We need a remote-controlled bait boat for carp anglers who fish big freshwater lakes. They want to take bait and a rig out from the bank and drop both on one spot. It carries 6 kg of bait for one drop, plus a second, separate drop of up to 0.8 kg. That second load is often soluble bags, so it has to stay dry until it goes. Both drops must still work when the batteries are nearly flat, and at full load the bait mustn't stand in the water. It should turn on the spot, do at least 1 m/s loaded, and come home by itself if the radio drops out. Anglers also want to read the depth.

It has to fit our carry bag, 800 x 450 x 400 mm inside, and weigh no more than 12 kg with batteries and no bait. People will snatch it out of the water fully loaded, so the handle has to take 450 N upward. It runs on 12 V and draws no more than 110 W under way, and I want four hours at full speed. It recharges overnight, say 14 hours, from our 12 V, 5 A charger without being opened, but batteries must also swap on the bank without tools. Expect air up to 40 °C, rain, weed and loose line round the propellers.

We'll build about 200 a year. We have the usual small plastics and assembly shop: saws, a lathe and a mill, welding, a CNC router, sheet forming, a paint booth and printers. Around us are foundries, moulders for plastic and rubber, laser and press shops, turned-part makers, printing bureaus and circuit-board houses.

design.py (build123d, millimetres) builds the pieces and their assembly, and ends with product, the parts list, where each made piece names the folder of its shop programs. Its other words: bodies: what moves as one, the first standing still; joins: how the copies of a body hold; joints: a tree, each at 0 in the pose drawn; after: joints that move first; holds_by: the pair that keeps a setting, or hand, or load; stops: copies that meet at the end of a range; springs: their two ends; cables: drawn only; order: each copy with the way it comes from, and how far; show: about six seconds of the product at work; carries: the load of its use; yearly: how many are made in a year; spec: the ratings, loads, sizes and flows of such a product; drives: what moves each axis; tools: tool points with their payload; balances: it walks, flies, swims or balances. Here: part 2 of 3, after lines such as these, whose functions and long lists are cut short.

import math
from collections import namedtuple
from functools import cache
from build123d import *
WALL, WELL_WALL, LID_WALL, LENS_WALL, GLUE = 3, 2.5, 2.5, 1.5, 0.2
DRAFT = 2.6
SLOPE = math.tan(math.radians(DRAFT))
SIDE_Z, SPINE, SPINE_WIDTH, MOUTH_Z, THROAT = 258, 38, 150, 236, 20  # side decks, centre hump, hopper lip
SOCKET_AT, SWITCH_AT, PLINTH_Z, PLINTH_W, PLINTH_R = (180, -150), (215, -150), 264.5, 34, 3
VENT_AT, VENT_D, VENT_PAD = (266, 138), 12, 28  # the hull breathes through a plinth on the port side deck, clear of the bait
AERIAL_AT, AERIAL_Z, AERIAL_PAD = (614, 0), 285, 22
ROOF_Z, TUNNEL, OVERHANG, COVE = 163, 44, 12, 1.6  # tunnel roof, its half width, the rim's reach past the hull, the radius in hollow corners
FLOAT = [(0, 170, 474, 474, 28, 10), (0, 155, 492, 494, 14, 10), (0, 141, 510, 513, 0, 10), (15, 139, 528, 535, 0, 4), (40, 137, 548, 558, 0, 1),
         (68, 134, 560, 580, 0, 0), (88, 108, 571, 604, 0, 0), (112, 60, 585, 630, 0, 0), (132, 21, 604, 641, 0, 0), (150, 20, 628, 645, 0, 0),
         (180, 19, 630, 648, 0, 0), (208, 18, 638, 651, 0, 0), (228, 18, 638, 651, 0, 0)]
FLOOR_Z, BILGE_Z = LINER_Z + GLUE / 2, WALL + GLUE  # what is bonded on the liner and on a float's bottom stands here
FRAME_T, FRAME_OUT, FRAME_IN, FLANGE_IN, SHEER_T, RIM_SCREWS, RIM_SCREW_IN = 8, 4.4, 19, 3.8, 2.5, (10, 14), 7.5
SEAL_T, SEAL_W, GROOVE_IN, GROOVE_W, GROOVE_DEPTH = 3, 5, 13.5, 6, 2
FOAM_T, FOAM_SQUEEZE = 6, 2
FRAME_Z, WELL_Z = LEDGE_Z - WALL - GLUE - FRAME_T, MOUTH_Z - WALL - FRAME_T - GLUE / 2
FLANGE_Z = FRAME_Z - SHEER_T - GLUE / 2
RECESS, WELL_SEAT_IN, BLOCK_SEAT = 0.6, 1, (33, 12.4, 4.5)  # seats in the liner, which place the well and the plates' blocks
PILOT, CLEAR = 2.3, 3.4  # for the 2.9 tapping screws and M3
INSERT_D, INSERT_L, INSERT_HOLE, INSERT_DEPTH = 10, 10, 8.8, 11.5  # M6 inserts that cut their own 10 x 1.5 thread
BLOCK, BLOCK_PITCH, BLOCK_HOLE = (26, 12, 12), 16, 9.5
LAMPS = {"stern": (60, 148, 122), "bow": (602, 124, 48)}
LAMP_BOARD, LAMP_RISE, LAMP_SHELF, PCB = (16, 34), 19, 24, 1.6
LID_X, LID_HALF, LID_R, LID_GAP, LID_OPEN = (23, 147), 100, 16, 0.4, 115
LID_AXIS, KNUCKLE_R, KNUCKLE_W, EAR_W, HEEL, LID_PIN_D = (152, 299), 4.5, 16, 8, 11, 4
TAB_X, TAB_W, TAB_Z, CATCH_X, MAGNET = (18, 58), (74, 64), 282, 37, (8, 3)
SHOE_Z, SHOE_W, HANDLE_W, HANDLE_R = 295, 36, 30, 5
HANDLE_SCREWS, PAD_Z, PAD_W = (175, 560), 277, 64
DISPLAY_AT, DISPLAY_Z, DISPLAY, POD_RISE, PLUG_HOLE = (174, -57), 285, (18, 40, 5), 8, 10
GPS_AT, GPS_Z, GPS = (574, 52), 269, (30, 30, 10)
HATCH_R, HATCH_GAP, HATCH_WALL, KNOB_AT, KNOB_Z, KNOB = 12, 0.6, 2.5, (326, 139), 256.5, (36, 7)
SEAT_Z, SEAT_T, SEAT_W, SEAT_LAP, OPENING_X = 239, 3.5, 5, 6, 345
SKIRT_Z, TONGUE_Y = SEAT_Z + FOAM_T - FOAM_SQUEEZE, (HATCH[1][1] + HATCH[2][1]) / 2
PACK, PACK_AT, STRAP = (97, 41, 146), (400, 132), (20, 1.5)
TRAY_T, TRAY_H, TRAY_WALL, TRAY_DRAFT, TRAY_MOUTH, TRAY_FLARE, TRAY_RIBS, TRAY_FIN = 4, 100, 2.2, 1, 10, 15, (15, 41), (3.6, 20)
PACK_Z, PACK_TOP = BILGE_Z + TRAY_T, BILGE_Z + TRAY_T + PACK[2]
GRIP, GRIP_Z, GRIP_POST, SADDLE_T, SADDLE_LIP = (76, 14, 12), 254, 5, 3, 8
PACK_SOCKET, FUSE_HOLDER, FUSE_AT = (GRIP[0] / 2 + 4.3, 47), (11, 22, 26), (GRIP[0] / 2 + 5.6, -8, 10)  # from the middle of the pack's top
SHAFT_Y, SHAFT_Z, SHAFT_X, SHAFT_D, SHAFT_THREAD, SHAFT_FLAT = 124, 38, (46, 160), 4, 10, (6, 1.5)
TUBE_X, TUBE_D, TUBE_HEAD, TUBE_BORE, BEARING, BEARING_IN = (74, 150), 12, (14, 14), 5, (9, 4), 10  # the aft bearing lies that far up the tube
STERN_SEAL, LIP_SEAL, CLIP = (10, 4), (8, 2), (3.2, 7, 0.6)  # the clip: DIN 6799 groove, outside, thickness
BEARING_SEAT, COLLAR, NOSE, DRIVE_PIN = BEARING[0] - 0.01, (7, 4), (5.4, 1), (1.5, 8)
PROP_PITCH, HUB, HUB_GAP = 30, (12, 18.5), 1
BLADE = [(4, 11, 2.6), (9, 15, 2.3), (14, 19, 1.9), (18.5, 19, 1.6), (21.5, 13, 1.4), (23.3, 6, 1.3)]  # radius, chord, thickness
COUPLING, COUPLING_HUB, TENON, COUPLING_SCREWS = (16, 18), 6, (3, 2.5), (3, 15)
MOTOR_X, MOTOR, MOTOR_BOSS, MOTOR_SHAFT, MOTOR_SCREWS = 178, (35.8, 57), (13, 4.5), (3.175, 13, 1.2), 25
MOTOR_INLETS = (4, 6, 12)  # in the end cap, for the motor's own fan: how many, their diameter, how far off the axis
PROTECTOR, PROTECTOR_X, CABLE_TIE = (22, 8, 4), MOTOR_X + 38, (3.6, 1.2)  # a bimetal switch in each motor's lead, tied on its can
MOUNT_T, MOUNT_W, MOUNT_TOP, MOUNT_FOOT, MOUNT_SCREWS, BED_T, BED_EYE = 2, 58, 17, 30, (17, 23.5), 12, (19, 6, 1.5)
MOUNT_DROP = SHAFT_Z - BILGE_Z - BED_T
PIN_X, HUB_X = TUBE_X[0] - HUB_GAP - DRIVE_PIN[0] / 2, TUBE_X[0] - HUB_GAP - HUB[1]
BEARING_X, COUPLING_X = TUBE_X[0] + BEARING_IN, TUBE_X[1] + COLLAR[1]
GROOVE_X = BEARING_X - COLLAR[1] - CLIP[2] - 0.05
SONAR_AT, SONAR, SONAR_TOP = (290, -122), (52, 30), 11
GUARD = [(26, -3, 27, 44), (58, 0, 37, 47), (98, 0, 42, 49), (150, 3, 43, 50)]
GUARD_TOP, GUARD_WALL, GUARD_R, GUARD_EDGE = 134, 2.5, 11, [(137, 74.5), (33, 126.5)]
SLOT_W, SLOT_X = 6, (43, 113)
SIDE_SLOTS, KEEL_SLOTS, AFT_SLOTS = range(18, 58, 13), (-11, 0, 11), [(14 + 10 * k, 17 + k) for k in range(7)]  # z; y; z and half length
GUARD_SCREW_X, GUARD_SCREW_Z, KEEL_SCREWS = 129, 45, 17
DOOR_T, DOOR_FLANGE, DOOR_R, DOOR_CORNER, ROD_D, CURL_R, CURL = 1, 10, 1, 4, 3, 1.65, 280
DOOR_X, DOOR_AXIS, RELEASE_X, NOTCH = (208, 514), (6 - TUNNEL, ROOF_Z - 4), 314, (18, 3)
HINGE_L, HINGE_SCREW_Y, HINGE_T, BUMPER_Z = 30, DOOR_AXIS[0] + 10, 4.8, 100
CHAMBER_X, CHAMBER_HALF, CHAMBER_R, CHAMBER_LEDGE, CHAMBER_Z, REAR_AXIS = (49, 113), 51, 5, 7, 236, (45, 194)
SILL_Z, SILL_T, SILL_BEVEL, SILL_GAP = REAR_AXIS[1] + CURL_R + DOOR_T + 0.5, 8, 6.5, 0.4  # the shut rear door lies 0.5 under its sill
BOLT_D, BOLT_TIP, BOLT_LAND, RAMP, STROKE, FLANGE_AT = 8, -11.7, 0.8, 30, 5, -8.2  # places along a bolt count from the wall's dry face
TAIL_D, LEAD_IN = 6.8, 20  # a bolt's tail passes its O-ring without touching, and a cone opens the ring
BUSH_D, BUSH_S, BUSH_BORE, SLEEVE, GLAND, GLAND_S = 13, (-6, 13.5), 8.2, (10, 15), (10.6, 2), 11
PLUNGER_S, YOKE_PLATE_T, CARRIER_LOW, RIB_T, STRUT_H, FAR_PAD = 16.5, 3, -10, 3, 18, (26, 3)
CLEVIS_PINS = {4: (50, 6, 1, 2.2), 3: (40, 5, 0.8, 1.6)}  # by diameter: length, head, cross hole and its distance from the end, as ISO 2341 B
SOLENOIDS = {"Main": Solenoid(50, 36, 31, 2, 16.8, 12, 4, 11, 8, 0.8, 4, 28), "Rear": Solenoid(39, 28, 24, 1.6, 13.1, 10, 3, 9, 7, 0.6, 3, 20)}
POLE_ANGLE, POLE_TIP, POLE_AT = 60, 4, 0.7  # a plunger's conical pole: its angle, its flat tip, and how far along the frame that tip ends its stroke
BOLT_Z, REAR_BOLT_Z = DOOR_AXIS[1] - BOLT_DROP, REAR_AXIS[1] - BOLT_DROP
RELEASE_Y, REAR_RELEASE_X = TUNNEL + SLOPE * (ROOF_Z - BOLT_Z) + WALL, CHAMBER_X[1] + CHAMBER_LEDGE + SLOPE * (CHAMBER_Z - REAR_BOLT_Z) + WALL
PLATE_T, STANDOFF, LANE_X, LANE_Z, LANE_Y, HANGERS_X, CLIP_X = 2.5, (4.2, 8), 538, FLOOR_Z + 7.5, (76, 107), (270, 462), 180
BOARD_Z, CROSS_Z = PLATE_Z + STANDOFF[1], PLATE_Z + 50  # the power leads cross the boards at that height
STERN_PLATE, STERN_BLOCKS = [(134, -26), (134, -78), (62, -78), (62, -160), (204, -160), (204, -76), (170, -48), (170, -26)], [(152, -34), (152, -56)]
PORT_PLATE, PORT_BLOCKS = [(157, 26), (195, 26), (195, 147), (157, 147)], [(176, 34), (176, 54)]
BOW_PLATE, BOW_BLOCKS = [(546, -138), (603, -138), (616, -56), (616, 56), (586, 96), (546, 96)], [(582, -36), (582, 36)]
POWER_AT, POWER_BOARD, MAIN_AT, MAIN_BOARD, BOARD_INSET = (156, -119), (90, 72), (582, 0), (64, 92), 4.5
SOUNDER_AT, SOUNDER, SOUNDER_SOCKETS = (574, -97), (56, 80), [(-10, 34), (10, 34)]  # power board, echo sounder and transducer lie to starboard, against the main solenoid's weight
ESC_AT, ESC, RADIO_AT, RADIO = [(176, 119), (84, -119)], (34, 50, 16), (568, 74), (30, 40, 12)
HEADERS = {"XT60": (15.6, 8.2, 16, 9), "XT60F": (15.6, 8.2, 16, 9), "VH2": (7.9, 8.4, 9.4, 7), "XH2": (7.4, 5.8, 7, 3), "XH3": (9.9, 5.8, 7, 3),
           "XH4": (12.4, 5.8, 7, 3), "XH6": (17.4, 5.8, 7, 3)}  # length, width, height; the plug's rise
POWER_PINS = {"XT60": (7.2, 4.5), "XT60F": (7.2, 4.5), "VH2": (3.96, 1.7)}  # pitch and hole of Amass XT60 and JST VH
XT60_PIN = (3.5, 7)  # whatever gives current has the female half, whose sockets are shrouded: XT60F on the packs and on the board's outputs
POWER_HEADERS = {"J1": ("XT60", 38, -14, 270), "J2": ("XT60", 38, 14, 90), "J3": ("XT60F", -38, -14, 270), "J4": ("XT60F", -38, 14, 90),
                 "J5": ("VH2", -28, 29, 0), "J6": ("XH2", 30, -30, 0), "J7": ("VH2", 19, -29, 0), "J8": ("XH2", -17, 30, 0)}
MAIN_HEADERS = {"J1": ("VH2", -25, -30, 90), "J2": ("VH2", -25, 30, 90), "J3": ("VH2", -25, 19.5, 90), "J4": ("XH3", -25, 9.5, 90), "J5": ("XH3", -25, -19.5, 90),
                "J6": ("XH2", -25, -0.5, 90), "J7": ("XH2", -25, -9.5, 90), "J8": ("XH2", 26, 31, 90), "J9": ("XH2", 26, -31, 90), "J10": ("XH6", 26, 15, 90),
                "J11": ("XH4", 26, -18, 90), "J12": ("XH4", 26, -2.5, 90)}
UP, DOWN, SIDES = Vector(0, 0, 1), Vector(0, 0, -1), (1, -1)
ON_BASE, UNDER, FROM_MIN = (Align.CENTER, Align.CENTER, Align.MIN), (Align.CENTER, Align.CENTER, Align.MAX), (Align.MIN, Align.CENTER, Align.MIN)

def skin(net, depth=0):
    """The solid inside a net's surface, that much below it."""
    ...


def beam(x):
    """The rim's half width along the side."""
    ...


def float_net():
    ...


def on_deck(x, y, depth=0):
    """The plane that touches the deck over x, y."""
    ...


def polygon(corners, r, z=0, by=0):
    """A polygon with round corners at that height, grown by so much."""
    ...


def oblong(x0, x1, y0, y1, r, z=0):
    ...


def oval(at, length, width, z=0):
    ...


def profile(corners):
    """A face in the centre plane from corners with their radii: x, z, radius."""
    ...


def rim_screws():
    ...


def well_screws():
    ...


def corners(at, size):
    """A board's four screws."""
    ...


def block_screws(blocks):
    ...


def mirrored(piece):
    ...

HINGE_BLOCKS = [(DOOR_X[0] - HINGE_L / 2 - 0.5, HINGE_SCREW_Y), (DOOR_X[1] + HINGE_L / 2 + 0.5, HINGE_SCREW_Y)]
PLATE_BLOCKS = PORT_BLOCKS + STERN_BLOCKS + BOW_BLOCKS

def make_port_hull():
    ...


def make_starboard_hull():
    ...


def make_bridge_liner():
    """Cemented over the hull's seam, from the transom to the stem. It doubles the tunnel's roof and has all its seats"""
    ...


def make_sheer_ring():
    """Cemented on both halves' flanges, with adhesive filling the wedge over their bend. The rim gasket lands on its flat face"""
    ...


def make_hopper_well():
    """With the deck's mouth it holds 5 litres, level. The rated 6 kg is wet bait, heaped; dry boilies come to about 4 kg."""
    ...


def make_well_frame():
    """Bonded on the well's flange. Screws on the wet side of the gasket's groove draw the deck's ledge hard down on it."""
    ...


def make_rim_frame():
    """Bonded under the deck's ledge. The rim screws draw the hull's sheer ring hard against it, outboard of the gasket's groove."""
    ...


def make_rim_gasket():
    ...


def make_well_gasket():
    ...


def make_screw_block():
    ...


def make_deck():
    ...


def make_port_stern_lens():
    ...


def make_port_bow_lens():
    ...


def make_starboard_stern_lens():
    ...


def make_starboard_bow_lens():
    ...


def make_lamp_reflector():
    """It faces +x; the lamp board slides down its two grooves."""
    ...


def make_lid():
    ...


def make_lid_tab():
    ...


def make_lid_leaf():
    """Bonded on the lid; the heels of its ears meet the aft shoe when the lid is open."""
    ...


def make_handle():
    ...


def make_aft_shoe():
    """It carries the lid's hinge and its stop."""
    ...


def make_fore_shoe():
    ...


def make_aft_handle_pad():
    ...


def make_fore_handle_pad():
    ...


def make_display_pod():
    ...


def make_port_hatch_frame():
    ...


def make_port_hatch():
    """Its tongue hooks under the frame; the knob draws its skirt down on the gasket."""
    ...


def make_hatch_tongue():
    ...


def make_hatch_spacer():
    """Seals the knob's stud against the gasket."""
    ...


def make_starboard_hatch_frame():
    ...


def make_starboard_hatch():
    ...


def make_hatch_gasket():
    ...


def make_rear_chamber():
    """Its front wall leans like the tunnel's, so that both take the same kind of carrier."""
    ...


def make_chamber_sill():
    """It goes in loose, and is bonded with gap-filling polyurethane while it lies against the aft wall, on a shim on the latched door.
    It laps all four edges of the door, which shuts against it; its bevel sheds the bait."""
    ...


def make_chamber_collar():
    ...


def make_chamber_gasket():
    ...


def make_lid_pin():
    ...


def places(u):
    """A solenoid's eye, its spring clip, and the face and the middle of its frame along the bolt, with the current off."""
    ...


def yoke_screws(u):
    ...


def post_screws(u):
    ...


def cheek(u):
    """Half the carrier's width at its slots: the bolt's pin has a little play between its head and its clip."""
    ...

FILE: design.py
def solenoid_plate(u):
    """The solenoid lifts out with it; its front edge takes the pull to the carrier's shoulders."""
    face = places(u)[2]
    with BuildPart() as sheet:
        with BuildSketch():
            add(oblong(face, face + u.length, -u.width / 2 - 9.5, u.width / 2 + 9.5, 3))
            for holes, d in ((yoke_screws(u), u.screw + 0.4), (post_screws(u), CLEAR)):
                with Locations(*holes):
                    Circle(d / 2, mode=Mode.SUBTRACT)
        extrude(amount=YOKE_PLATE_T)
    return sheet.part


def make_main_solenoid_plate():
    return solenoid_plate(SOLENOIDS["Main"])


def make_rear_solenoid_plate():
    return solenoid_plate(SOLENOIDS["Rear"])


def make_bolt_bush():
    """Along z from its wet end: an 8 x 10 x 15 plain bearing against a shoulder, then an 8 x 1.5 O-ring in a closed groove."""
    with BuildPart() as bush:
        Cylinder(BUSH_D / 2, BUSH_S[1] - BUSH_S[0], align=ON_BASE)
        chamfer(bush.edges().filter_by(GeomType.CIRCLE), 0.5)
        with Locations(Rotation(180, 0, 0)):
            CounterBoreHole(BUSH_BORE / 2, SLEEVE[0] / 2, SLEEVE[1])
        with Locations((0, 0, GLAND_S - BUSH_S[0])):
            Cylinder(GLAND[0] / 2, GLAND[1], mode=Mode.SUBTRACT)
    return bush.part


def bolt_sizes(u):
    """From the tip: the tongue's root, its eye and its end; then its thickness."""
    eye = places(u)[0] - BOLT_TIP
    return PLUNGER_S - 1 - BOLT_TIP, eye, eye + 3.5, 0.3 * u.plunger - 0.2


def lead_in(u):
    """From the tip: where the cone that opens the O-ring begins and ends."""
    end = bolt_sizes(u)[0] - 0.5
    return end - (BOLT_D - TAIL_D) / 2 / math.tan(math.radians(LEAD_IN)), end


def bolt(u):
    """Along z from its tip; +x is its underside, where the ramp lets the door snap shut. Its tongue stands upright, so that the plunger lifts off it."""
    (root, eye, length, tongue), (full, neck) = bolt_sizes(u), lead_in(u)
    with BuildPart() as bar:
        with BuildSketch(Plane.XZ):
            Polygon((0, 0), (BOLT_D / 2, 0), (BOLT_D / 2, full), (TAIL_D / 2, neck), (TAIL_D / 2, length), (0, length), align=None)
        revolve(axis=Axis.Z)
        with BuildSketch(Plane.XZ):
            Polygon((BOLT_LAND - BOLT_D / 2, 0), (BOLT_D, 0), (BOLT_D, (1.5 * BOLT_D - BOLT_LAND) * math.tan(math.radians(RAMP))), align=None)
        extrude(amount=BOLT_D, both=True, mode=Mode.SUBTRACT)
        with Locations(*[(0, s * (tongue + BOLT_D) / 2, root) for s in SIDES]):
            Box(BOLT_D, BOLT_D, length - root, align=ON_BASE, mode=Mode.SUBTRACT)
        with Locations(Location((0, 0, eye), (90, 0, 0))):
            Cylinder(u.eye / 2 + 0.05, BOLT_D, mode=Mode.SUBTRACT)
    return bar.part


def make_main_bolt():
    return bolt(SOLENOIDS["Main"])


def make_rear_bolt():
    return bolt(SOLENOIDS["Rear"])


# Drives

@cache
def guard_body(by=0):
    """About the shaft's plane y = 0; the wall is a little thinner at the sides and the stern."""
    sections = []
    for k, (x, lean, keel, top) in enumerate(GUARD):
        forward, low, high = (0.9 * by, 0.55 * by, by) if k == 0 else (0, 0.92 * by, 0.94 * by)
        with BuildSketch(Plane((x + forward, 0, 0), x_dir=(0, 1, 0), z_dir=Vector(1, 0, 0).rotate(Axis.Y, lean))) as section:
            Polygon((low - keel, by), (keel - low, by), (top - high, GUARD_TOP), (high - top, GUARD_TOP), align=None)
            fillet(section.vertices().group_by(Axis.Y)[0], GUARD_R - by)
        sections.append(section.sketch)
    with BuildPart() as body:
        loft(sections)
        fillet([e for e in body.faces().sort_by(Axis.X)[0].edges() if e.center().Z < GUARD_TOP - 1], 7 - by)
    return body.part


def guard_scrap():
    """What is cut away to fit the guard under the float's stern."""
    (x, knee), (aft, top) = GUARD_EDGE
    rise = (top - knee) / (x - aft)
    return profile([(x, -20, 7), (x + 30, -20, 7), (x + 30, top + 30 * rise, 7), (aft - 30, top + 30 * rise, 7), (x, knee, 40)])


def guard_seats():
    """The planes on a guard's sides that its screws bear on."""
    hits = guard_body().find_intersection_points(Axis((GUARD_SCREW_X, 0, GUARD_SCREW_Z), (0, 1, 0)))
    return [Plane(point, z_dir=normal if normal.Y * point.Y > 0 else -normal) for point, normal in sorted(hits, key=lambda hit: -hit[0].Y)]


def make_guard():
    with BuildPart() as guard:
        add(guard_body())
        add(guard_body(GUARD_WALL), mode=Mode.SUBTRACT)
        split(bisect_by=Plane.XY.offset(GUARD_EDGE[1][1]), keep=Keep.BOTTOM)
        extrude(guard_scrap(), 60, both=True, mode=Mode.SUBTRACT)
        with BuildSketch(Plane.XZ):
            with Locations(*[(sum(SLOT_X) / 2, z) for z in SIDE_SLOTS]):
                SlotCenterToCenter(SLOT_X[1] - SLOT_X[0], SLOT_W)
        extrude(amount=60, both=True, mode=Mode.SUBTRACT)
        with BuildSketch():
            with Locations(*[(sum(SLOT_X) / 2, y) for y in KEEL_SLOTS]):
                SlotCenterToCenter(SLOT_X[1] - SLOT_X[0], SLOT_W)
        extrude(amount=2 * GUARD_WALL, mode=Mode.SUBTRACT)
        with BuildSketch(Plane.YZ):
            for z, half in AFT_SLOTS:
                with Locations((0, z)):
                    SlotCenterToCenter(2 * half, SLOT_W)  # the wash leaves here
        extrude(amount=GUARD[0][0] + 2 * GUARD_WALL, mode=Mode.SUBTRACT)
        with Locations(*guard_seats()):
            Cylinder(CLEAR / 2, 4 * GUARD_WALL, mode=Mode.SUBTRACT)
        with Locations(*[Location((GUARD_SCREW_X, s * KEEL_SCREWS, 0), (180, 0, 0)) for s in SIDES]):
            CounterSinkHole(CLEAR / 2, 3.1, 5, counter_sink_angle=90)
    return guard.part


@cache
def make_port_stern_block():
    """Bonded to the float's step: it carries the stern tube and the guard."""
    aft, shaft = GUARD_SCREW_X - 6, Pos(0, SHAFT_Y, 0)
    with BuildPart() as block:
        with BuildSketch(Plane.YZ.offset(aft)) as cross:
            with Locations((SHAFT_Y, GUARD_WALL)):
                Rectangle(2 * KEEL_SCREWS + 12, 14, align=(Align.CENTER, Align.MIN))
                Rectangle(26, 54, align=(Align.CENTER, Align.MIN))
            with Locations((SHAFT_Y, GUARD_SCREW_Z)):
                Rectangle(2 * GUARD[-1][3], 11)
            fillet(cross.vertices(), 2)
        extrude(amount=18)
        with Locations(Location((aft, SHAFT_Y, SHAFT_Z), (0, -90, 0))):
            Cone(12, TUBE_D / 2 + 2, aft - TUBE_X[0] - TUBE_HEAD[1], align=ON_BASE)
            Cylinder(TUBE_D / 2 + 0.15, 100, mode=Mode.SUBTRACT)
        for seat in guard_seats():
            split(bisect_by=Plane(shaft * seat.location).offset(-GUARD_WALL - 0.2), keep=Keep.BOTTOM)
        add(skin(float_net, -GLUE / 2), mode=Mode.SUBTRACT)
        with Locations(*[Location((GUARD_SCREW_X, SHAFT_Y + s * KEEL_SCREWS, 0), (180, 0, 0)) for s in SIDES], *[shaft * seat.location for seat in guard_seats()]):
            Cylinder(PILOT / 2, 14, align=UNDER, mode=Mode.SUBTRACT)
    return block.part


def make_starboard_stern_block():
    return mirrored(make_port_stern_block())


@cache
def make_starboard_propeller():
    """Three right-handed blades on the z axis; the drive pin is shut in the slot of its front face."""
    sections = []
    for r, chord, thick in BLADE:
        with BuildSketch(Plane.YZ.offset(r)) as section:
            with Locations((0, HUB[1] / 2)):
                SlotOverall(chord, thick, rotation=math.degrees(math.atan2(PROP_PITCH, 2 * math.pi * r)))
        sections.append(section.sketch)
    with BuildPart() as blade:
        loft(sections)
    with BuildPart() as propeller:
        Cylinder(HUB[0] / 2, HUB[1], align=ON_BASE)
        chamfer(propeller.faces().sort_by(Axis.Z)[0].edges(), 1.5)
        with PolarLocations(0, 3):
            add(blade.part)
        Cylinder(SHAFT_D / 2 + 0.1, HUB[1], align=ON_BASE, mode=Mode.SUBTRACT)
        with Locations((0, 0, HUB[1])):
            Box(DRIVE_PIN[1] + 0.3, DRIVE_PIN[0] + 0.2, DRIVE_PIN[0] + 0.1, align=UNDER, mode=Mode.SUBTRACT)
    return propeller.part


def make_port_propeller():
    return mirrored(make_starboard_propeller())


def make_propeller_shaft():
    """Along z from its M4 end."""
    length = SHAFT_X[1] - SHAFT_X[0]
    with BuildPart() as shaft:
        Cylinder(SHAFT_D / 2 - 0.005, length, align=ON_BASE)
        chamfer(shaft.edges().filter_by(GeomType.CIRCLE), 0.4)
        with Locations((-SHAFT_FLAT[1], 0, length)):
            Box(SHAFT_D, SHAFT_D, SHAFT_FLAT[0], align=(Align.MAX, Align.CENTER, Align.MAX), mode=Mode.SUBTRACT)
        with Locations(Location((0, 0, PIN_X - SHAFT_X[0]), (0, 90, 0))):
            Cylinder(DRIVE_PIN[0] / 2 + 0.025, 2 * SHAFT_D, mode=Mode.SUBTRACT)
        with BuildSketch(Plane.XY.offset(GROOVE_X - SHAFT_X[0])):
            Circle(SHAFT_D)
            Circle(CLIP[0] / 2, mode=Mode.SUBTRACT)
        extrude(amount=CLIP[2] + 0.05, mode=Mode.SUBTRACT)  # the clip takes the thrust ahead
    return shaft.part


def make_stern_tube():
    """Its head stops on the stern block. A 4 x 10 x 4 seal shuts the wet end, so that the aft 684 bearing runs in the tube's grease;
    a 4 x 8 x 2 seal keeps the grease from the fore bearing and the hull."""
    length = TUBE_X[1] - TUBE_X[0]
    with BuildPart() as tube:
        Cylinder(TUBE_D / 2, length, align=ON_BASE)
        Cylinder(TUBE_HEAD[0] / 2, TUBE_HEAD[1], align=ON_BASE)
        chamfer([tube.faces().sort_by(Axis.Z)[k].edge() for k in (0, -1)], 0.4)
        with Locations((0, 0, length)):
            CounterBoreHole(TUBE_BORE / 2, LIP_SEAL[0] / 2, BEARING[1] + LIP_SEAL[1] + 0.3)
            CounterSinkHole(BEARING_SEAT / 2, BEARING_SEAT / 2 + 0.3, BEARING[1], counter_sink_angle=90)
        with Locations(Rotation(180, 0, 0)):
            Hole(LIP_SEAL[0] / 2, BEARING_IN + BEARING[1] + 0.5)  # the shoulder meets the outer ring only
            Hole(BEARING_SEAT / 2, BEARING_IN + BEARING[1])
            CounterSinkHole(STERN_SEAL[0] / 2, STERN_SEAL[0] / 2 + 0.3, STERN_SEAL[1], counter_sink_angle=90)
    return tube.part


def make_thrust_collar():
    """Its nose, at z = 0, bears on a bearing's inner ring only."""
    with BuildPart() as collar:
        Cylinder(NOSE[0] / 2, NOSE[1], align=ON_BASE)
        with Locations((0, 0, NOSE[1])):
            Cylinder(COLLAR[0] / 2, COLLAR[1] - NOSE[1], align=ON_BASE)
        chamfer(collar.edges().filter_by(GeomType.CIRCLE).group_by(SortBy.RADIUS)[-1].sort_by(Axis.Z)[0], 0.4)
        Hole(SHAFT_D / 2 + 0.025)
    return collar.part


def make_motor_mount():
    """The motor's face lies at x = 0; 540/555 pattern: a pilot of 13 and two M3 at 25."""
    t = MOUNT_T
    with BuildPart() as mount:
        with BuildSketch(Plane.XZ):
            with BuildLine():
                FilletPolyline((-t, MOUNT_TOP), (-t, -MOUNT_DROP), (MOUNT_FOOT, -MOUNT_DROP), radius=2 * t)
                FilletPolyline((0, MOUNT_TOP), (0, t - MOUNT_DROP), (MOUNT_FOOT, t - MOUNT_DROP), radius=t)
                Line((-t, MOUNT_TOP), (0, MOUNT_TOP))
                Line((MOUNT_FOOT, -MOUNT_DROP), (MOUNT_FOOT, t - MOUNT_DROP))
            make_face()
        extrude(amount=MOUNT_W / 2, both=True)
        fillet(mount.edges().filter_by(Axis.X).group_by(Axis.Z)[-1], MOUNT_TOP)
        with BuildSketch(Plane.YZ):
            Circle(MOTOR_BOSS[0] / 2 + 0.1)
            with GridLocations(MOTOR_SCREWS, 0, 2, 1):
                Circle(CLEAR / 2)
        extrude(amount=-t, mode=Mode.SUBTRACT)
        with Locations(*[(MOUNT_SCREWS[0], s * MOUNT_SCREWS[1], 0) for s in SIDES]):
            Hole(CLEAR / 2)
    return mount.part


def make_motor_bed():
    """Its eye slides over the stern tube's end, which lines the motor up with the shaft while the glue sets."""
    (d, depth, lip), end, axis = BED_EYE, TUBE_X[1] - MOTOR_X, SHAFT_Z - BILGE_Z
    with BuildPart() as bed:
        extrude(oblong(-MOUNT_T, MOUNT_FOOT, -MOUNT_W / 2, MOUNT_W / 2, 1), BED_T)
        chamfer(bed.faces().sort_by(Axis.Z)[0].edges(), 0.9)
        extrude(oblong(3, MOUNT_FOOT - 5, -16, 16, 4, BED_T), 3 - BED_T, mode=Mode.SUBTRACT)
        with Locations(*[(MOUNT_SCREWS[0], s * MOUNT_SCREWS[1], BED_T) for s in SIDES]):
            Hole(PILOT / 2, 9.5)
        with BuildSketch(Plane.XZ):
            Polygon((0, 0), (0, BED_T), (end + 12, BED_T), (end + lip, axis - d / 2), (end + lip, axis), (end - depth, axis), (end - depth, BED_T), (end + 4, 0), align=None)
        extrude(amount=TUBE_D / 2, both=True)
        with Locations(Location((end + lip, 0, axis), (0, -90, 0))):
            Cylinder(d / 2, depth + lip, align=ON_BASE)
        with Locations(Location((end - depth, 0, axis), (0, -90, 0))):
            CounterBoreHole(TUBE_D / 2 - 1, TUBE_D / 2 + 0.2, depth, depth + lip)
    return bed.part


# Batteries and electronics

def tray_body(out, low):
    """The room for a strapped pack, grown by so much, from that height up."""
    x, y, lean = PACK[0] / 2 + 0.3 + out, PACK[1] / 2 + STRAP[1] + 0.3 + out, math.tan(math.radians(TRAY_DRAFT))
    rim = TRAY_H * lean + TRAY_MOUTH * math.tan(math.radians(TRAY_FLARE))
    with BuildPart() as body:
        loft([oblong(-x - by, x + by, -y - by, y + by, 4 + out + by, z) for by, z in ((low * lean, low), (TRAY_H * lean, TRAY_H), (rim, TRAY_H + TRAY_MOUTH))], ruled=True)
        fillet(body.faces().sort_by(Axis.Z)[0].edges(), 1.8 + out)
    return body.part


def make_battery_tray():
    """A box whose mouth takes the pack before it has left the hatch. Its fin is bonded to the float's outer wall."""
    top = TRAY_H + TRAY_MOUTH
    wall = beam(PACK_AT[0]) - OVERHANG - SLOPE * (FLOAT[-2][0] - BILGE_Z - top) - WALL - 3 * GLUE - PACK_AT[1]
    with BuildPart() as tray:
        add(tray_body(TRAY_WALL, 0))
        with BuildSketch(Plane.XY.offset(top)):
            Rectangle(TRAY_FIN[0], wall, align=(Align.CENTER, Align.MIN))
        extrude(amount=-TRAY_FIN[1], taper=DRAFT)
        fillet([edge for edge in tray.edges(Select.NEW) if edge.center().Z < top - 1], 0.6)
        add(tray_body(0, TRAY_WALL), mode=Mode.SUBTRACT)
        with Locations(*[(s * x, 0, TRAY_WALL) for s in SIDES for x in TRAY_RIBS]):
            Box(1.5, PACK[1] - 6, TRAY_T - TRAY_WALL, align=ON_BASE)  # the strap passes between these ribs
        fillet(tray.edges(Select.LAST).group_by(Axis.Z)[0], 0.6)
        with GridLocations(sum(TRAY_RIBS), 0, 2, 1):
            Cylinder(8, 3 * TRAY_T, mode=Mode.SUBTRACT)  # drains
    return tray.part


def make_battery_handle():
    """Strapped on its pack, it carries the fuse and the female socket. Its grip lies just under the hatch, which keeps the pack down."""
    (length, width, thick), rise, half = GRIP, GRIP_Z - PACK_TOP, PACK[0] / 2 + 0.3
    (x, z), (across, along, *_) = PACK_SOCKET, HEADERS["XT60F"]
    with BuildPart() as handle:
        extrude(profile([(-length / 2, 0, 0.5), (length / 2, 0, 0.5), (length / 2, rise, 12), (-length / 2, rise, 12)]), width / 2, both=True)
        with BuildSketch(Plane.XZ):
            with Locations((0, SADDLE_T)):
                RectangleRounded(length - 2 * GRIP_POST, rise - thick - SADDLE_T, 8, align=(Align.CENTER, Align.MIN))
        extrude(amount=width, both=True, mode=Mode.SUBTRACT)
        fillet([edge for side in handle.faces().filter_by(Axis.Y) for edge in side.inner_wires()[0].edges()], 2)
        Box(2 * half, PACK[1], SADDLE_T, align=ON_BASE)
        with Locations(*[(s * (half + 1.25), 0, SADDLE_T) for s in SIDES]):
            Box(2.5, PACK[1] - 12, SADDLE_T + SADDLE_LIP, align=UNDER)
        with Locations((x, 0, z - 2)):
            Box(along + 3.3, across + 3.3, 10, align=ON_BASE)
        with Locations((x, 0, z)):
            Box(along + 0.3, across + 0.3, 10, align=ON_BASE, mode=Mode.SUBTRACT)
            Box(5, across - 2, z + 1, align=UNDER, mode=Mode.SUBTRACT)  # the pack's leads
    return handle.part


def make_cable_hanger():
    """Bonded to a float's inner wall; the leads slip in under its finger."""
    wall, shelf, finger, (tip, root) = TUNNEL + WALL + GLUE, LANE_Z - 3.6, LANE_Z + 3.6, LANE_Y
    with BuildPart() as hanger:
        with BuildSketch(Plane.YZ):
            Polygon((wall + 17 * SLOPE, ROOF_Z - 17), (wall + 4, ROOF_Z - 17), (wall + 8, ROOF_Z - 4), (tip, shelf - 4), (root + 2.5, shelf - 3), (root + 2.5, finger + 2.5),
                    (tip, finger + 2.5), (tip, finger), (root, finger), (root, shelf), (tip - 5, shelf), (wall, ROOF_Z), align=None)
        extrude(amount=5, both=True)
    return hanger.part


def plate(shape, blocks, standoffs=()):
    with BuildPart() as sheet:
        with BuildSketch():
            add(polygon(shape, 4))
            for holes, d in ((block_screws(blocks), CLEAR), (standoffs, STANDOFF[0])):
                for at in holes:
                    with Locations(at):
                        Circle(d / 2, mode=Mode.SUBTRACT)
        extrude(amount=PLATE_T)
    return sheet.part


def make_port_plate():
    return plate(PORT_PLATE, PORT_BLOCKS)


def make_stern_plate():
    return plate(STERN_PLATE, STERN_BLOCKS, BOARD_SCREWS[:4])


def make_bow_plate():
    return plate(BOW_PLATE, BOW_BLOCKS, BOARD_SCREWS[4:])


def board(size, headers=None, screwed=True):
    with BuildPart() as pcb:
        with BuildSketch():
            RectangleRounded(*size, 3) if screwed else Rectangle(*size)
            if screwed:
                with Locations(*corners((0, 0), size)):
                    Circle(1.6, mode=Mode.SUBTRACT)
            for kind, x, y, turn in (headers or {}).values():
                if kind in POWER_PINS:
                    with Locations(Location((x, y), turn)):
                        with GridLocations(POWER_PINS[kind][0], 0, 2, 1):
                            Circle(POWER_PINS[kind][1] / 2, mode=Mode.SUBTRACT)
        extrude(amount=PCB)
    return pcb.part


def make_power_board():
    return board(POWER_BOARD, POWER_HEADERS)


def make_main_board():
    return board(MAIN_BOARD, MAIN_HEADERS)


def make_bow_lamp_board():
    return board(LAMP_BOARD, screwed=False)


def make_stern_lamp_board():
    return board(LAMP_BOARD, screwed=False)


# Bought parts, modelled to their outer sizes

def turned(*steps, bore=0):
    """A round part from (diameter, from z, to z) steps."""
    with BuildPart() as part:
        for d, low, high in steps:
            with Locations((0, 0, low)):
                Cylinder(d / 2, high - low, align=ON_BASE)
        if bore:
            Cylinder(bore / 2, 400, mode=Mode.SUBTRACT)
    return part.part


def pan_screw(d, length, head, tip, high=2.4):
    with BuildPart() as screw:
        with BuildSketch(Plane.XZ):
            Polygon((0, -length), (tip[0] / 2, -length), (d / 2, tip[1] - length), (d / 2, 0), (head / 2, 0), (head / 2, high), (0, high), align=None)
        revolve(axis=Axis.Z)
        fillet(screw.faces().sort_by(Axis.Z)[-1].edges(), 1)
        with BuildSketch(Plane.XY.offset(high)):
            Rectangle(3, 0.7)
            Rectangle(0.7, 3)
        extrude(amount=-1.3, mode=Mode.SUBTRACT)
    return screw.part


def make_short_tapping_screw():
    return pan_screw(2.9, 9.5, 5.5, (0.6, 2.3))


def make_rim_screw():
    return pan_screw(2.9, 13, 5.5, (0.6, 2.3))


def make_long_tapping_screw():
    return pan_screw(2.9, 19, 5.5, (0.6, 2.3))


def make_m3_screw():
    return pan_screw(3, 5, 5.6, (2.3, 0.35))


def make_m4_screw():
    return pan_screw(4, 5, 8, (3.1, 0.45), 3.1)


def make_keel_screw():
    with BuildPart() as screw:
        with BuildSketch(Plane.XZ):
            Polygon((0, -12), (0.1, -12), (1.5, -8.4), (1.5, -1.5), (3, 0), (0, 0), align=None)
        revolve(axis=Axis.Z)
        with BuildSketch():
            Rectangle(3, 0.7)
            Rectangle(0.7, 3)
        extrude(amount=-1.3, mode=Mode.SUBTRACT)
    return screw.part


def socket_screw(body, top, key, depth):
    with BuildPart() as screw:
        add(body)
        with BuildSketch(Plane.XY.offset(top)):
            RegularPolygon(key / 2, 6, major_radius=False)
        extrude(amount=-depth, mode=Mode.SUBTRACT)
    return screw.part


def make_set_screw():
    return socket_screw(turned((3, -3.6, 0), (2.3, -4, 0)), 0, 1.5, 1.5)


def make_handle_screw():
    return socket_screw(turned((6, -30, 0), (10, 0, 6)), 6, 5, 3.3)


def nut(thread, flats, height, collar=None):
    with BuildPart() as part:
        with BuildSketch():
            RegularPolygon(flats / 2, 6, major_radius=False)
        extrude(amount=height)
        if collar:
            Cylinder(collar[0] / 2, collar[1], align=ON_BASE)
        Hole(thread / 2)
    return part.part


def make_shaft_clip():
    groove, outside, thick = CLIP
    with BuildPart() as clip:
        with BuildSketch():
            Circle(outside / 2)
            Circle(groove / 2, mode=Mode.SUBTRACT)
            Rectangle(outside, 2.8, align=(Align.MIN, Align.CENTER), mode=Mode.SUBTRACT)
        extrude(amount=thick)
    return clip.part


def coupling_hub(k, bore):
    """The Oldham coupling's parts lie along z from the propeller shaft's side; the two tenons cross."""
    d, length = COUPLING
    with BuildPart() as hub:
        with Locations(Location((0, 0, k * length), (180 * k, 0, 90 * k))):
            Cylinder(d / 2, COUPLING_HUB + TENON[1], align=ON_BASE)
            with Locations(*[(s * (d + TENON[0]) / 2, 0, COUPLING_HUB) for s in SIDES]):
                Box(d, d, TENON[1], align=ON_BASE, mode=Mode.SUBTRACT)
        Hole(bore / 2)
        with Locations(Location((0, 0, COUPLING_SCREWS[k]), (0, -90, 0))):
            Cylinder(1.5, d, align=ON_BASE, mode=Mode.SUBTRACT)
    return hub.part


def make_coupling_disc():
    d, length = COUPLING
    with BuildPart() as disc:
        add(turned((d, COUPLING_HUB, length - COUPLING_HUB), bore=SHAFT_D + 2))
        for k in (0, 1):
            with Locations(Location((0, 0, k * length), (180 * k, 0, 90 * k))):
                Box(TENON[0], d, COUPLING_HUB + TENON[1], align=ON_BASE, mode=Mode.SUBTRACT)
    return disc.part


def make_o_ring():
    with BuildPart() as ring:
        Torus(BOLT_D / 2 + 0.75, 0.75)
    return ring.part


def make_hatch_knob():
    d, high = KNOB
    with BuildPart() as knob:
        Cylinder(d / 2, high, align=ON_BASE)
        fillet(knob.faces().sort_by(Axis.Z)[-1].edges(), 2)
        with PolarLocations(d / 2 + 0.6, 20):
            Cylinder(1.4, high, align=ON_BASE, mode=Mode.SUBTRACT)
        with Locations((0, 0, high)):
            Cone(d / 2 - 9, d / 2 - 6, 2, align=UNDER, mode=Mode.SUBTRACT)
        Cylinder(3, 25, align=UNDER)
    return knob.part


def make_motor():
    """The fan on its rotor draws air in at the end cap, past brushes and winding, and out of the side windows."""
    (d, length), (inlets, inlet_d, inlet_r) = MOTOR, MOTOR_INLETS
    with BuildPart() as motor:
        add(turned((d, 7 - length, 0), (d - 1, -length, 0), (MOTOR_BOSS[0], -length - 3, MOTOR_BOSS[1])))
        Cylinder(MOTOR_SHAFT[0] / 2 + 0.02, 11, mode=Mode.SUBTRACT)
        with GridLocations(0, MOTOR_SCREWS, 1, 2):
            Cylinder(1.5, 8, mode=Mode.SUBTRACT)
            with Locations((0, 0, -length)):
                Box(3.6, 0.5, 6, align=UNDER)  # terminals
        with Locations((d / 2, 0, -14), (-d / 2, 0, -14)):
            Box(4, 12, 10, mode=Mode.SUBTRACT)  # cooling windows
        with Locations((0, 0, -length)):
            with PolarLocations(inlet_r, inlets, start_angle=180 / inlets):
                Cylinder(inlet_d / 2, 2, align=ON_BASE, mode=Mode.SUBTRACT)
    return motor.part


def make_motor_shaft():
    d, length, flat = MOTOR_SHAFT
    with BuildPart() as shaft:
        add(turned((d, -5.4, length)))
        with Locations((flat, 0, length)):
            Box(d, d, length - MOTOR_BOSS[1] - 0.5, align=(Align.MIN, Align.CENTER, Align.MAX), mode=Mode.SUBTRACT)
    return shaft.part


def pole_length(u):
    return (u.plunger - POLE_TIP) / 2 / math.tan(math.radians(POLE_ANGLE / 2))

def solenoid_frame(u):
    """A solenoid's parts lie on the bolt's axis, base up, with the current off."""
    face = places(u)[2]
    with BuildPart() as frame:
        with Locations((face, 0, u.axis - u.height)):
            Box(u.length, u.width, u.height, align=FROM_MIN)
            with Locations((u.steel, 0, -u.steel)):
                Box(u.length - 2 * u.steel, u.width, u.height, align=FROM_MIN, mode=Mode.SUBTRACT)
        with Locations(*[(x, y, u.axis) for x, y in yoke_screws(u)]):
            Cylinder(u.screw / 2, 3 * u.steel, mode=Mode.SUBTRACT)
        with Locations(Location((face + POLE_AT * u.length - pole_length(u), 0, 0), (0, 90, 0))):
            Cylinder(u.plunger / 2, (1 - POLE_AT) * u.length + pole_length(u), align=ON_BASE)  # the fixed core, in which the plunger's cone seats
            Cone(u.plunger / 2, POLE_TIP / 2, pole_length(u), align=ON_BASE, mode=Mode.SUBTRACT)
        with Locations(Location((face, 0, 0), (0, 90, 0))):
            Cylinder(u.plunger / 2 + 0.1, 4 * u.steel, mode=Mode.SUBTRACT)
    return frame.part


def solenoid_coil(u):
    inside, across = u.length - 2 * u.steel, 2 * (u.height - u.axis)
    with BuildPart() as coil:
        with Locations(Location((places(u)[3], 0, 0), (0, 90, 0))):
            Cylinder(across / 2 - 0.4, inside)
            with Locations(*[(0, 0, s * (inside - 1) / 2) for s in SIDES]):
                Box(across, u.width - 0.5, 1)
            Cylinder(u.plunger / 2 + 0.1, inside, mode=Mode.SUBTRACT)
    return coil.part


def solenoid_plunger(u):
    eye, clip, face, _ = places(u)
    shoulder = face + POLE_AT * u.length - STROKE - pole_length(u)
    with BuildPart() as plunger:
        with Locations(Rotation(0, 90, 0)):
            add(turned((u.plunger, PLUNGER_S, shoulder), (u.plunger + 3.2, clip - 0.6, clip)))
        with Locations(Location((shoulder, 0, 0), (0, 90, 0))):
            Cone(u.plunger / 2, POLE_TIP / 2, pole_length(u), align=ON_BASE)
        with Locations((clip - 1, 0, 0)):
            Box(20, 0.3 * u.plunger, u.plunger, align=(Align.MAX, Align.CENTER, Align.CENTER), mode=Mode.SUBTRACT)
        with Locations(Location((eye, 0, 0), (90, 0, 0))):
            Hole(u.eye / 2 + 0.05)
    return plunger.part


def solenoid_spring(u):
    _, clip, face, _ = places(u)
    rise = face - clip - u.wire - 0.1
    with BuildPart() as spring:
        with BuildLine():
            coil = Helix(rise / 5, rise, (u.plunger + u.wire) / 2 + 0.3, center=(clip + u.wire / 2 + 0.05, 0, 0), direction=(1, 0, 0))
        with BuildSketch(Plane(origin=coil @ 0, z_dir=coil % 0)):
            Circle(u.wire / 2)
        sweep(is_frenet=True)
    return spring.part


def clevis_pin(d):
    length, head, hole, end = CLEVIS_PINS[d]
    with BuildPart() as pin:
        add(turned((d, -length, 0), (head, 0, 1)))
        chamfer([pin.faces().sort_by(Axis.Z)[k].edge() for k in (0, -1)], 0.4)
        with Locations(Location((0, 0, end - length), (0, 90, 0))):
            Cylinder(hole / 2, 2 * d, mode=Mode.SUBTRACT)
    return pin.part


def r_clip(d):
    """On a pin of that diameter along z; its straight leg lies on the x axis, in the pin's cross hole."""
    wire = CLEVIS_PINS[d][2] - 0.1
    grip, loop, bend, y = (d + wire) / 2 + 0.03, 2.4 * wire, 2 * wire, 3.2 * wire
    x = math.sqrt((grip + bend) ** 2 - y ** 2)
    back = -x - math.sqrt((bend + loop) ** 2 - (y - loop) ** 2)
    f, g = loop / (loop + bend), grip / (grip + bend)
    with BuildPart() as clip:
        with BuildLine():
            Line((2 * d, 0), (back, 0))
            arc = TangentArc((back, 0), (back - f * (x + back), loop + f * (y - loop)), tangent=(-1, 0))
            for to in ((-g * x, g * y), (g * x, g * y), (x + 0.77 * bend, y - 0.64 * bend)):
                arc = TangentArc(arc @ 1, to, tangent=arc % 1)
        with BuildSketch(Plane((2 * d, 0, 0), z_dir=(-1, 0, 0))):
            Circle(wire / 2)
        sweep()
    return clip.part


def make_motor_protector():
    with BuildPart() as protector:
        add(case(PROTECTOR, 1))
        fillet(protector.faces().sort_by(Axis.Z)[-1].edges(), 0.9)
    return protector.part


def make_protector_tie():
    """Round the motor's can, on the x axis, and the protector on top of it."""
    (width, thick), r, (_, across, high) = CABLE_TIE, MOTOR[0] / 2, PROTECTOR
    corner = Vector(across / 2, r + high)
    touch = (corner.normalized() * r).rotate(Axis.Z, -math.degrees(math.acos(r / corner.length)))
    with BuildSketch() as bundle:
        Circle(r)
        Polygon(touch, corner, (-corner.X, corner.Y), (-touch.X, touch.Y), align=None)
    with BuildPart() as tie:
        with BuildSketch(Plane.YZ):
            offset(bundle.sketch, thick)
            add(bundle.sketch, mode=Mode.SUBTRACT)
        extrude(amount=width / 2, both=True)
        with Locations((0, 0, corner.Y + thick / 2)):
            Box(6.2, 6.4, 4.6, align=ON_BASE)  # its head
    return tie.part


def make_cable_clip():
    with BuildPart() as clip:
        Box(14, 14, 2, align=ON_BASE)
        with BuildSketch(Plane.YZ):
            Polygon((-3.4, 2), (-2, 2), (-2, 5.6), (2.2, 5.6), (3, 4.8), (4.5, 6), (3, 7), (-3.4, 7), align=None)
        extrude(amount=4, both=True)
    return clip.part


def case(size, r=2):
    """A potted or shrink-wrapped unit that stands on z = 0."""
    with BuildPart() as unit:
        with BuildSketch():
            RectangleRounded(*size[:2], r)
        extrude(amount=size[2])
    return unit.part


def make_pack():
    with BuildPart() as pack:
        add(case(PACK, 5))
        fillet(pack.faces().filter_by(Axis.Z).edges(), 3)
    return pack.part


def make_strap():
    with BuildPart() as strap:
        with BuildSketch(Plane.YZ):
            with Locations((0, (PACK[2] + SADDLE_T) / 2)):
                RectangleRounded(PACK[1] + 2 * STRAP[1], PACK[2] + SADDLE_T + 2 * STRAP[1], STRAP[1])
                Rectangle(PACK[1], PACK[2] + SADDLE_T, mode=Mode.SUBTRACT)
        extrude(amount=STRAP[0] / 2, both=True)
    return strap.part


def make_fuse_holder():
    with BuildPart() as holder:
        add(case(FUSE_HOLDER, 1))
        with Locations((0, -2, 0)):
            Box(FUSE_HOLDER[0], 0.6, FUSE_HOLDER[2], align=ON_BASE, mode=Mode.SUBTRACT)
            Box(FUSE_HOLDER[0] - 1, 0.6, FUSE_HOLDER[2], align=ON_BASE)  # the cap's seam
    return holder.part


def make_vent():
    with BuildPart() as vent:
        with BuildSketch():
            RegularPolygon(8.5, 6, major_radius=False)
        extrude(amount=-6)
        Cylinder(VENT_D / 2, 10, align=ON_BASE)
        Cylinder(3.5, 10, align=ON_BASE, mode=Mode.SUBTRACT)  # the membrane closes its foot
    return vent.part


def make_speed_controller():
    with BuildPart() as unit:
        add(case(ESC))
        with Locations((0, 0, ESC[2])):
            with GridLocations(4, 0, 7, 1):
                Box(2, 18, 5, align=UNDER, mode=Mode.SUBTRACT)  # heat sink
    return unit.part


def make_sonar_module():
    length, width = SOUNDER
    with BuildPart() as unit:
        add(board(SOUNDER))
        with Locations((0, 0, PCB)):
            Box(length - 6, width - 28, 12, align=ON_BASE)  # screening can
            with Locations(*SOUNDER_SOCKETS):
                Box(12, 10, 8, align=ON_BASE)
    return unit.part


def make_transducer():
    with BuildPart() as unit:
        extrude(oval((0, 0), *SONAR), BILGE_Z)
        extrude(oval((0, 0), SONAR[0] + 9, SONAR[1] + 9, BILGE_Z), SONAR_TOP - BILGE_Z)
    return unit.part


def xt60_contacts(z):
    return [(s * POWER_PINS["XT60"][0] / 2, 0, z) for s in SIDES]


def make_header(kind):
    length, width, height, _ = HEADERS[kind]
    with BuildPart() as header:
        Box(length, width, height, align=ON_BASE)
        with Locations((0, 0, height)):
            Box(length - 1.6, width - 1.6, height / 2, align=UNDER, mode=Mode.SUBTRACT)
            with Locations((0, width / 2, 0)):
                Box(1.6, 2, height / 2, align=UNDER, mode=Mode.SUBTRACT)  # keyway
        if kind == "XT60":
            with Locations(*xt60_contacts(height / 2)):
                Cylinder(XT60_PIN[0] / 2, XT60_PIN[1], align=ON_BASE)
    return header.part


def make_plug(kind):
    length, width, height, rise = HEADERS[kind]
    with BuildPart() as plug:
        with Locations((0, 0, height)):
            Box(length, width, rise, align=ON_BASE)
            Box(length - 1.7, width - 1.7, height / 2 - 0.1, align=UNDER)
            with Locations((0, width / 2 - 0.5, 0)):
                Box(1.5, 1, height / 2 - 0.1, align=UNDER)
        if kind == "XT60":
            with Locations(*xt60_contacts(height / 2)):
                Cylinder(XT60_PIN[0] / 2 + 0.02, height / 2, align=ON_BASE, mode=Mode.SUBTRACT)
    return plug.part


def make_charging_socket():
    with BuildPart() as socket:
        add(turned((16, -12, 10), (21, 0, 2.5), (13, -18, 0)))
        with Locations((0, 0, 2)):
            Cylinder(6.5, 10, align=ON_BASE, mode=Mode.SUBTRACT)
        with GridLocations(7, 0, 2, 1):
            with Locations((0, 0, -7)):
                Cylinder(1, 30)  # pins and solder cups
    return socket.part


def make_socket_cap():
    with BuildPart() as cap:
        Cylinder(11.5, 16, align=ON_BASE)
        fillet(cap.faces().sort_by(Axis.Z)[-1].edges(), 2)
        with PolarLocations(11.9, 16):
            Cylinder(0.9, 16, align=ON_BASE, mode=Mode.SUBTRACT)
        Cylinder(8, 12, align=ON_BASE, mode=Mode.SUBTRACT)
    return cap.part


def make_main_switch():
    with BuildPart() as switch:
        add(turned((16, -15, 0), (19, 0, 3), (14, -26, 0), (12, 0, 12)))
        with Locations((-3, 0, -26), (3, 0, -26)):
            Box(0.5, 2.8, 7, align=UNDER)
    return switch.part


def make_switch_boot():
    with BuildPart() as boot:
        Cylinder(8.5, 12, align=ON_BASE)
        fillet(boot.faces().sort_by(Axis.Z)[-1].edges(), 3.5)
        Cylinder(6, 9, align=ON_BASE, mode=Mode.SUBTRACT)
    return boot.part


def make_aerial_socket():
    """SMA bulkhead, 1/4-36; the underside of the deck lies at z = 0."""
    return turned((6.35, 0, 11), (9, -2, 0), (4, -10, 0))


def make_aerial():
    with BuildPart() as aerial:
        add(turned((8.5, 0, 7), (4.5, 0, 16), (7, 15, 41)))
        fillet(aerial.faces().sort_by(Axis.Z)[-1].edges(), 1.5)
        Cylinder(6.35 / 2, 5.6, align=ON_BASE, mode=Mode.SUBTRACT)
    return aerial.part


def make_bumper():
    with BuildPart() as bumper:
        with BuildSketch(Plane.XZ):
            Polygon((0, 0), (10, 0), (7, BUMPER_H), (0, BUMPER_H), align=None)
        revolve(axis=Axis.Z)
        fillet(bumper.faces().sort_by(Axis.Z)[-1].edges(), 3)
    return bumper.part


# Places

def along_x(x, y, z, way=1):
    return Location((x, y, z), (0, 90 * way, 0))


def on_shaft(x, way=1):
    return [along_x(x, s * SHAFT_Y, SHAFT_Z, way) for s in SIDES]


def upside_down(x, y, z):
    return Location((x, y, z), (180, 0, 0))


def both(at):
    return [(at[0], s * at[1]) for s in SIDES]


BUMPER_Y = TUNNEL + SLOPE * (ROOF_Z - BUMPER_Z)
BUMPER_H = round(BUMPER_Y + DOOR_AXIS[0] + CURL_R - 0.2, 1)
DOOR_MIDDLE, LAMP_Z, PACKS = sum(DOOR_X) / 2, FRAME_Z + FRAME_T, both(PACK_AT)
RELEASES = [Location((RELEASE_X, RELEASE_Y, BOLT_Z), 90), Location((REAR_RELEASE_X, 0, REAR_BOLT_Z))]
BUMPER_AT = Location((DOOR_MIDDLE, -BUMPER_Y, BUMPER_Z), (-90 - DRAFT, 0, 0))  # the main door falls against it
LAMP_PLACES = {end: [Location((x, s * y, LAMP_Z), s * heading) for s in SIDES] for end, (x, y, heading) in LAMPS.items()}
BOARD_SCREWS = corners(POWER_AT, POWER_BOARD) + corners(MAIN_AT, MAIN_BOARD) + corners(SOUNDER_AT, SOUNDER)
SOCKETS = [  # what each header stands on, its reference, its kind and its place
    *((f"Battery handle-{k + 1}", "", "XT60F", Location((x + PACK_SOCKET[0], y, PACK_TOP + PACK_SOCKET[1]), 90)) for k, (x, y) in enumerate(PACKS)),
    *((name, ref, kind, Location((at[0] + x, at[1] + y, BOARD_Z + PCB), turn))
      for name, at, headers in (("Power board-1", POWER_AT, POWER_HEADERS), ("Main board-1", MAIN_AT, MAIN_HEADERS)) for ref, (kind, x, y, turn) in headers.items())]


def sockets(kind):
    return [place for _, _, k, place in SOCKETS if k == kind]


def turned_over(places):
    """An XT60's halves change places: the female stands where the male would, and the male comes down on it."""
    return [place * upside_down(0, 0, sum(HEADERS["XT60F"][2:])) for place in places]


def pin_head(u):
    """Where the head of a bolt's pin lies; its clip is put in from above."""
    return Location(Plane((places(u)[0], cheek(u) + 0.3, 0), x_dir=DOWN, z_dir=(0, 1, 0)))


def pin_hole(u):
    length, _, _, end = CLEVIS_PINS[u.eye]
    return pin_head(u) * Pos(0, 0, end - length)


def copies(locations, piece):
    return [place * piece for place in locations]


if __name__ == "__main__":
    deck_under, (big, small) = PLINTH_Z - WALL, SOLENOIDS.values()
    assembly = Compound(children=[
        Location() * make_port_hull(),  # Port hull-1
        Location() * make_starboard_hull(),  # Starboard hull-1
        Location() * make_bridge_liner(),  # Bridge liner-1
        Pos(0, 0, FRAME_Z - SHEER_T) * make_sheer_ring(),  # Sheer ring-1
        Location() * make_hopper_well(),  # Hopper well-1
        Pos(0, 0, WELL_Z + GLUE / 2) * make_well_frame(),  # Well frame-1
        *copies([Pos(x, y, MOUTH_Z) for x, y in well_screws()], make_short_tapping_screw()),  # Well screw
        Location() * make_rear_chamber(),  # Rear chamber-1
        Pos(GLUE / 4 - SILL_GAP, 0, SILL_Z) * make_chamber_sill(),  # Chamber sill-1
        Pos(0, 0, FRAME_Z + GROOVE_DEPTH - SEAL_T) * make_rim_gasket(),  # Rim gasket-1
        Pos(0, 0, MOUTH_Z - WALL - GROOVE_DEPTH) * make_well_gasket(),  # Well gasket-1
        Pos(0, 0, CHAMBER_Z - GLUE / 2) * make_chamber_gasket(),  # Chamber gasket-1
        *copies([*(Pos(x, y, FLOOR_Z - RECESS) for x, y in PLATE_BLOCKS), *(upside_down(x, y, FLOOR_Z + BLOCK[2]) for x, y in HINGE_BLOCKS)], make_screw_block()),  # Screw block
        Location() * make_deck(),  # Deck-1
        Pos(0, 0, FRAME_Z) * make_rim_frame(),  # Rim frame-1
        *copies([upside_down(x, y, FLANGE_Z - WALL) for x, y in rim_screws()], make_rim_screw()),  # Rim screw
        Location() * make_chamber_collar(),  # Chamber collar-1
        Location() * make_port_stern_lens(),  # Port stern lens-1
        Location() * make_starboard_stern_lens(),  # Starboard stern lens-1
        Location() * make_port_bow_lens(),  # Port bow lens-1
        Location() * make_starboard_bow_lens(),  # Starboard bow lens-1
        *copies(LAMP_PLACES["stern"] + LAMP_PLACES["bow"], make_lamp_reflector()),  # Lamp reflector
        *copies([p * along_x(0, 0, LAMP_RISE) for p in LAMP_PLACES["stern"]], make_stern_lamp_board()),  # Stern lamp board
        *copies([p * along_x(0, 0, LAMP_RISE) for p in LAMP_PLACES["bow"]], make_bow_lamp_board()),  # Bow lamp board
        Location() * make_handle(),  # Handle-1
        Location() * make_aft_shoe(),  # Aft shoe-1
        Location() * make_fore_shoe(),  # Fore shoe-1
        Location() * make_aft_handle_pad(),  # Aft handle pad-1
        Location() * make_fore_handle_pad(),  # Fore handle pad-1
        *copies([*(Pos(x, 0, SHOE_Z + INSERT_L) for x in HANDLE_SCREWS), *(Pos(x, y, SEAT_Z) for x, y in both(KNOB_AT))], turned((INSERT_D, -INSERT_L, 0), bore=6)),  # Insert
        *copies([upside_down(x, 0, PAD_Z) for x in HANDLE_SCREWS], turned((12, 0, 1.6), bore=6.4)),  # Handle washer
        *copies([upside_down(x, 0, PAD_Z - 1.6) for x in HANDLE_SCREWS], make_handle_screw()),  # Handle screw
        Location() * make_lid(),  # Lid-1
        Location() * make_lid_tab(),  # Lid tab-1
        Location() * make_lid_leaf(),  # Lid leaf-1
        Location((LID_AXIS[0], 0, LID_AXIS[1]), (90, 0, 0)) * make_lid_pin(),  # Lid pin-1
        *copies([on_deck(CATCH_X, 0, depth).location for depth in (-LID_GAP, MAGNET[1])], turned((MAGNET[0], 0, MAGNET[1]))),  # Magnet
        Location() * make_display_pod(),  # Display pod-1
        on_deck(*DISPLAY_AT, DISPLAY[2] - POD_RISE).location * case(DISPLAY, 0.5),  # Battery gauge-1
        Pos(*SOCKET_AT, PLINTH_Z) * make_charging_socket(),  # Charging socket-1
        Pos(*SOCKET_AT, PLINTH_Z + 2.5) * make_socket_cap(),  # Socket cap-1
        Pos(*SWITCH_AT, PLINTH_Z) * make_main_switch(),  # Main switch-1
        Pos(*SWITCH_AT, PLINTH_Z + 3) * make_switch_boot(),  # Switch boot-1
        *copies([upside_down(*at, deck_under) for at in (SOCKET_AT, SWITCH_AT)], nut(16, 19, 3)),  # Panel nut
        upside_down(*VENT_AT, PLINTH_Z) * make_vent(),  # Vent-1
        upside_down(*VENT_AT, deck_under) * nut(VENT_D, 17, 5),  # Vent nut-1
        Pos(*AERIAL_AT, AERIAL_Z - WALL) * make_aerial_socket(),  # Aerial socket-1
        Pos(*AERIAL_AT, AERIAL_Z) * nut(6.35, 8, 2),  # Aerial nut-1
        Pos(*AERIAL_AT, AERIAL_Z + 3) * make_aerial(),  # Aerial-1
        upside_down(*GPS_AT, GPS_Z) * case(GPS),  # GPS and compass-1
        Location() * make_port_hatch_frame(),  # Port hatch frame-1
        Location() * make_starboard_hatch_frame(),  # Starboard hatch frame-1
        *copies([Pos(0, 0, SEAT_Z), upside_down(0, 0, SEAT_Z + FOAM_T)], make_hatch_gasket()),  # Hatch gasket
        Location() * make_port_hatch(),  # Port hatch-1
        Location() * make_starboard_hatch(),  # Starboard hatch-1
        *copies([Pos(0, s * TONGUE_Y, 0) for s in SIDES], make_hatch_tongue()),  # Hatch tongue
        *copies([Pos(x, y, SKIRT_Z) for x, y in both(KNOB_AT)], make_hatch_spacer()),  # Hatch spacer
        *copies([Pos(x, y, KNOB_Z + 0.05) for x, y in both(KNOB_AT)], make_hatch_knob()),  # Hatch knob
        *copies([Location((x, y, BILGE_Z), 90 - 90 * s) for s, (x, y) in zip(SIDES, PACKS)], make_battery_tray()),  # Battery tray
        *copies([Pos(x, y, PACK_Z) for x, y in PACKS], make_pack()),  # Battery pack
        *copies([Pos(x, y, PACK_TOP) for x, y in PACKS], make_battery_handle()),  # Battery handle
        *copies([Pos(x, y, PACK_Z) for x, y in PACKS], make_strap()),  # Battery strap
        *copies([Pos(x, y, PACK_TOP) * Pos(FUSE_AT) for x, y in PACKS], make_fuse_holder()),  # Pack fuse
        Pos(*SONAR_AT, 0) * make_transducer(),  # Transducer-1
        Location() * make_port_stern_block(),  # Port stern block-1
        Location() * make_starboard_stern_block(),  # Starboard stern block-1
        *copies([Pos(0, s * SHAFT_Y, 0) for s in SIDES], make_guard()),  # Guard
        *copies([Pos(0, s * SHAFT_Y, 0) * seat.offset(0.12).location for s in SIDES for seat in guard_seats()], make_short_tapping_screw()),  # Guard screw
        *copies([upside_down(GUARD_SCREW_X, s * SHAFT_Y + k * KEEL_SCREWS, 0) for s in SIDES for k in SIDES], make_keel_screw()),  # Keel screw
        *copies(on_shaft(TUBE_X[0]), make_stern_tube()),  # Stern tube
        *copies(on_shaft(BEARING_X) + on_shaft(TUBE_X[1], -1), turned((BEARING[0], 0, BEARING[1]), bore=6)),  # Bearing outer ring
        *copies(on_shaft(BEARING_X) + on_shaft(TUBE_X[1], -1), turned((5.6, 0, BEARING[1]), bore=SHAFT_D)),  # Bearing inner ring
        *copies(on_shaft(TUBE_X[0]), turned((STERN_SEAL[0], 0, STERN_SEAL[1]), bore=SHAFT_D)),  # Stern seal
        *copies(on_shaft(TUBE_X[1] - BEARING[1] - 0.3, -1), turned((LIP_SEAL[0], 0, LIP_SEAL[1]), bore=SHAFT_D)),  # Lip seal
        *copies(on_shaft(SHAFT_X[0]), make_propeller_shaft()),  # Propeller shaft
        *copies(on_shaft(BEARING_X - COLLAR[1] - CLIP[2]), make_shaft_clip()),  # Shaft clip
        *copies(on_shaft(BEARING_X, -1) + on_shaft(TUBE_X[1]), make_thrust_collar()),  # Thrust collar
        *copies([Pos(PIN_X, s * SHAFT_Y, SHAFT_Z - DRIVE_PIN[1] / 2) for s in SIDES], turned((DRIVE_PIN[0], 0, DRIVE_PIN[1]))),  # Drive pin
        on_shaft(HUB_X)[0] * make_port_propeller(),  # Port propeller-1
        on_shaft(HUB_X)[1] * make_starboard_propeller(),  # Starboard propeller-1
        *copies(on_shaft(HUB_X, -1), nut(SHAFT_D, 7, 3.2, (6.6, 5))),  # Lock nut
        *copies(on_shaft(COUPLING_X), coupling_hub(0, SHAFT_D)),  # Coupling
        *copies(on_shaft(COUPLING_X), make_coupling_disc()),  # Coupling disc
        *copies(on_shaft(COUPLING_X), coupling_hub(1, MOTOR_SHAFT[0] + 0.02)),  # Coupling motor hub
        *copies([Pos(COUPLING_X + x, s * SHAFT_Y, SHAFT_Z + flat + 4) for x, flat in zip(COUPLING_SCREWS, (SHAFT_FLAT[1], MOTOR_SHAFT[2])) for s in SIDES], make_set_screw()),  # Set screw
        *copies([Pos(MOTOR_X, s * SHAFT_Y, BILGE_Z) for s in SIDES], make_motor_bed()),  # Motor bed
        *copies([Pos(MOTOR_X, s * SHAFT_Y, SHAFT_Z) for s in SIDES], make_motor_mount()),  # Motor mount
        *copies(on_shaft(MOTOR_X, -1), make_motor()),  # Motor
        *copies(on_shaft(MOTOR_X, -1), make_motor_shaft()),  # Motor shaft
        *copies([Pos(PROTECTOR_X, s * SHAFT_Y, SHAFT_Z + MOTOR[0] / 2) for s in SIDES], make_motor_protector()),  # Motor protector
        *copies([Pos(PROTECTOR_X, s * SHAFT_Y, SHAFT_Z) for s in SIDES], make_protector_tie()),  # Protector tie
        *copies([p * Pos(0, k * MOTOR_SCREWS / 2, MOUNT_T) for p in on_shaft(MOTOR_X, -1) for k in SIDES], make_m3_screw()),  # Motor screw
        *copies([Pos(MOTOR_X + MOUNT_SCREWS[0], s * SHAFT_Y + k * MOUNT_SCREWS[1], BILGE_Z + BED_T + MOUNT_T) for s in SIDES for k in SIDES], make_short_tapping_screw()),  # Mount screw
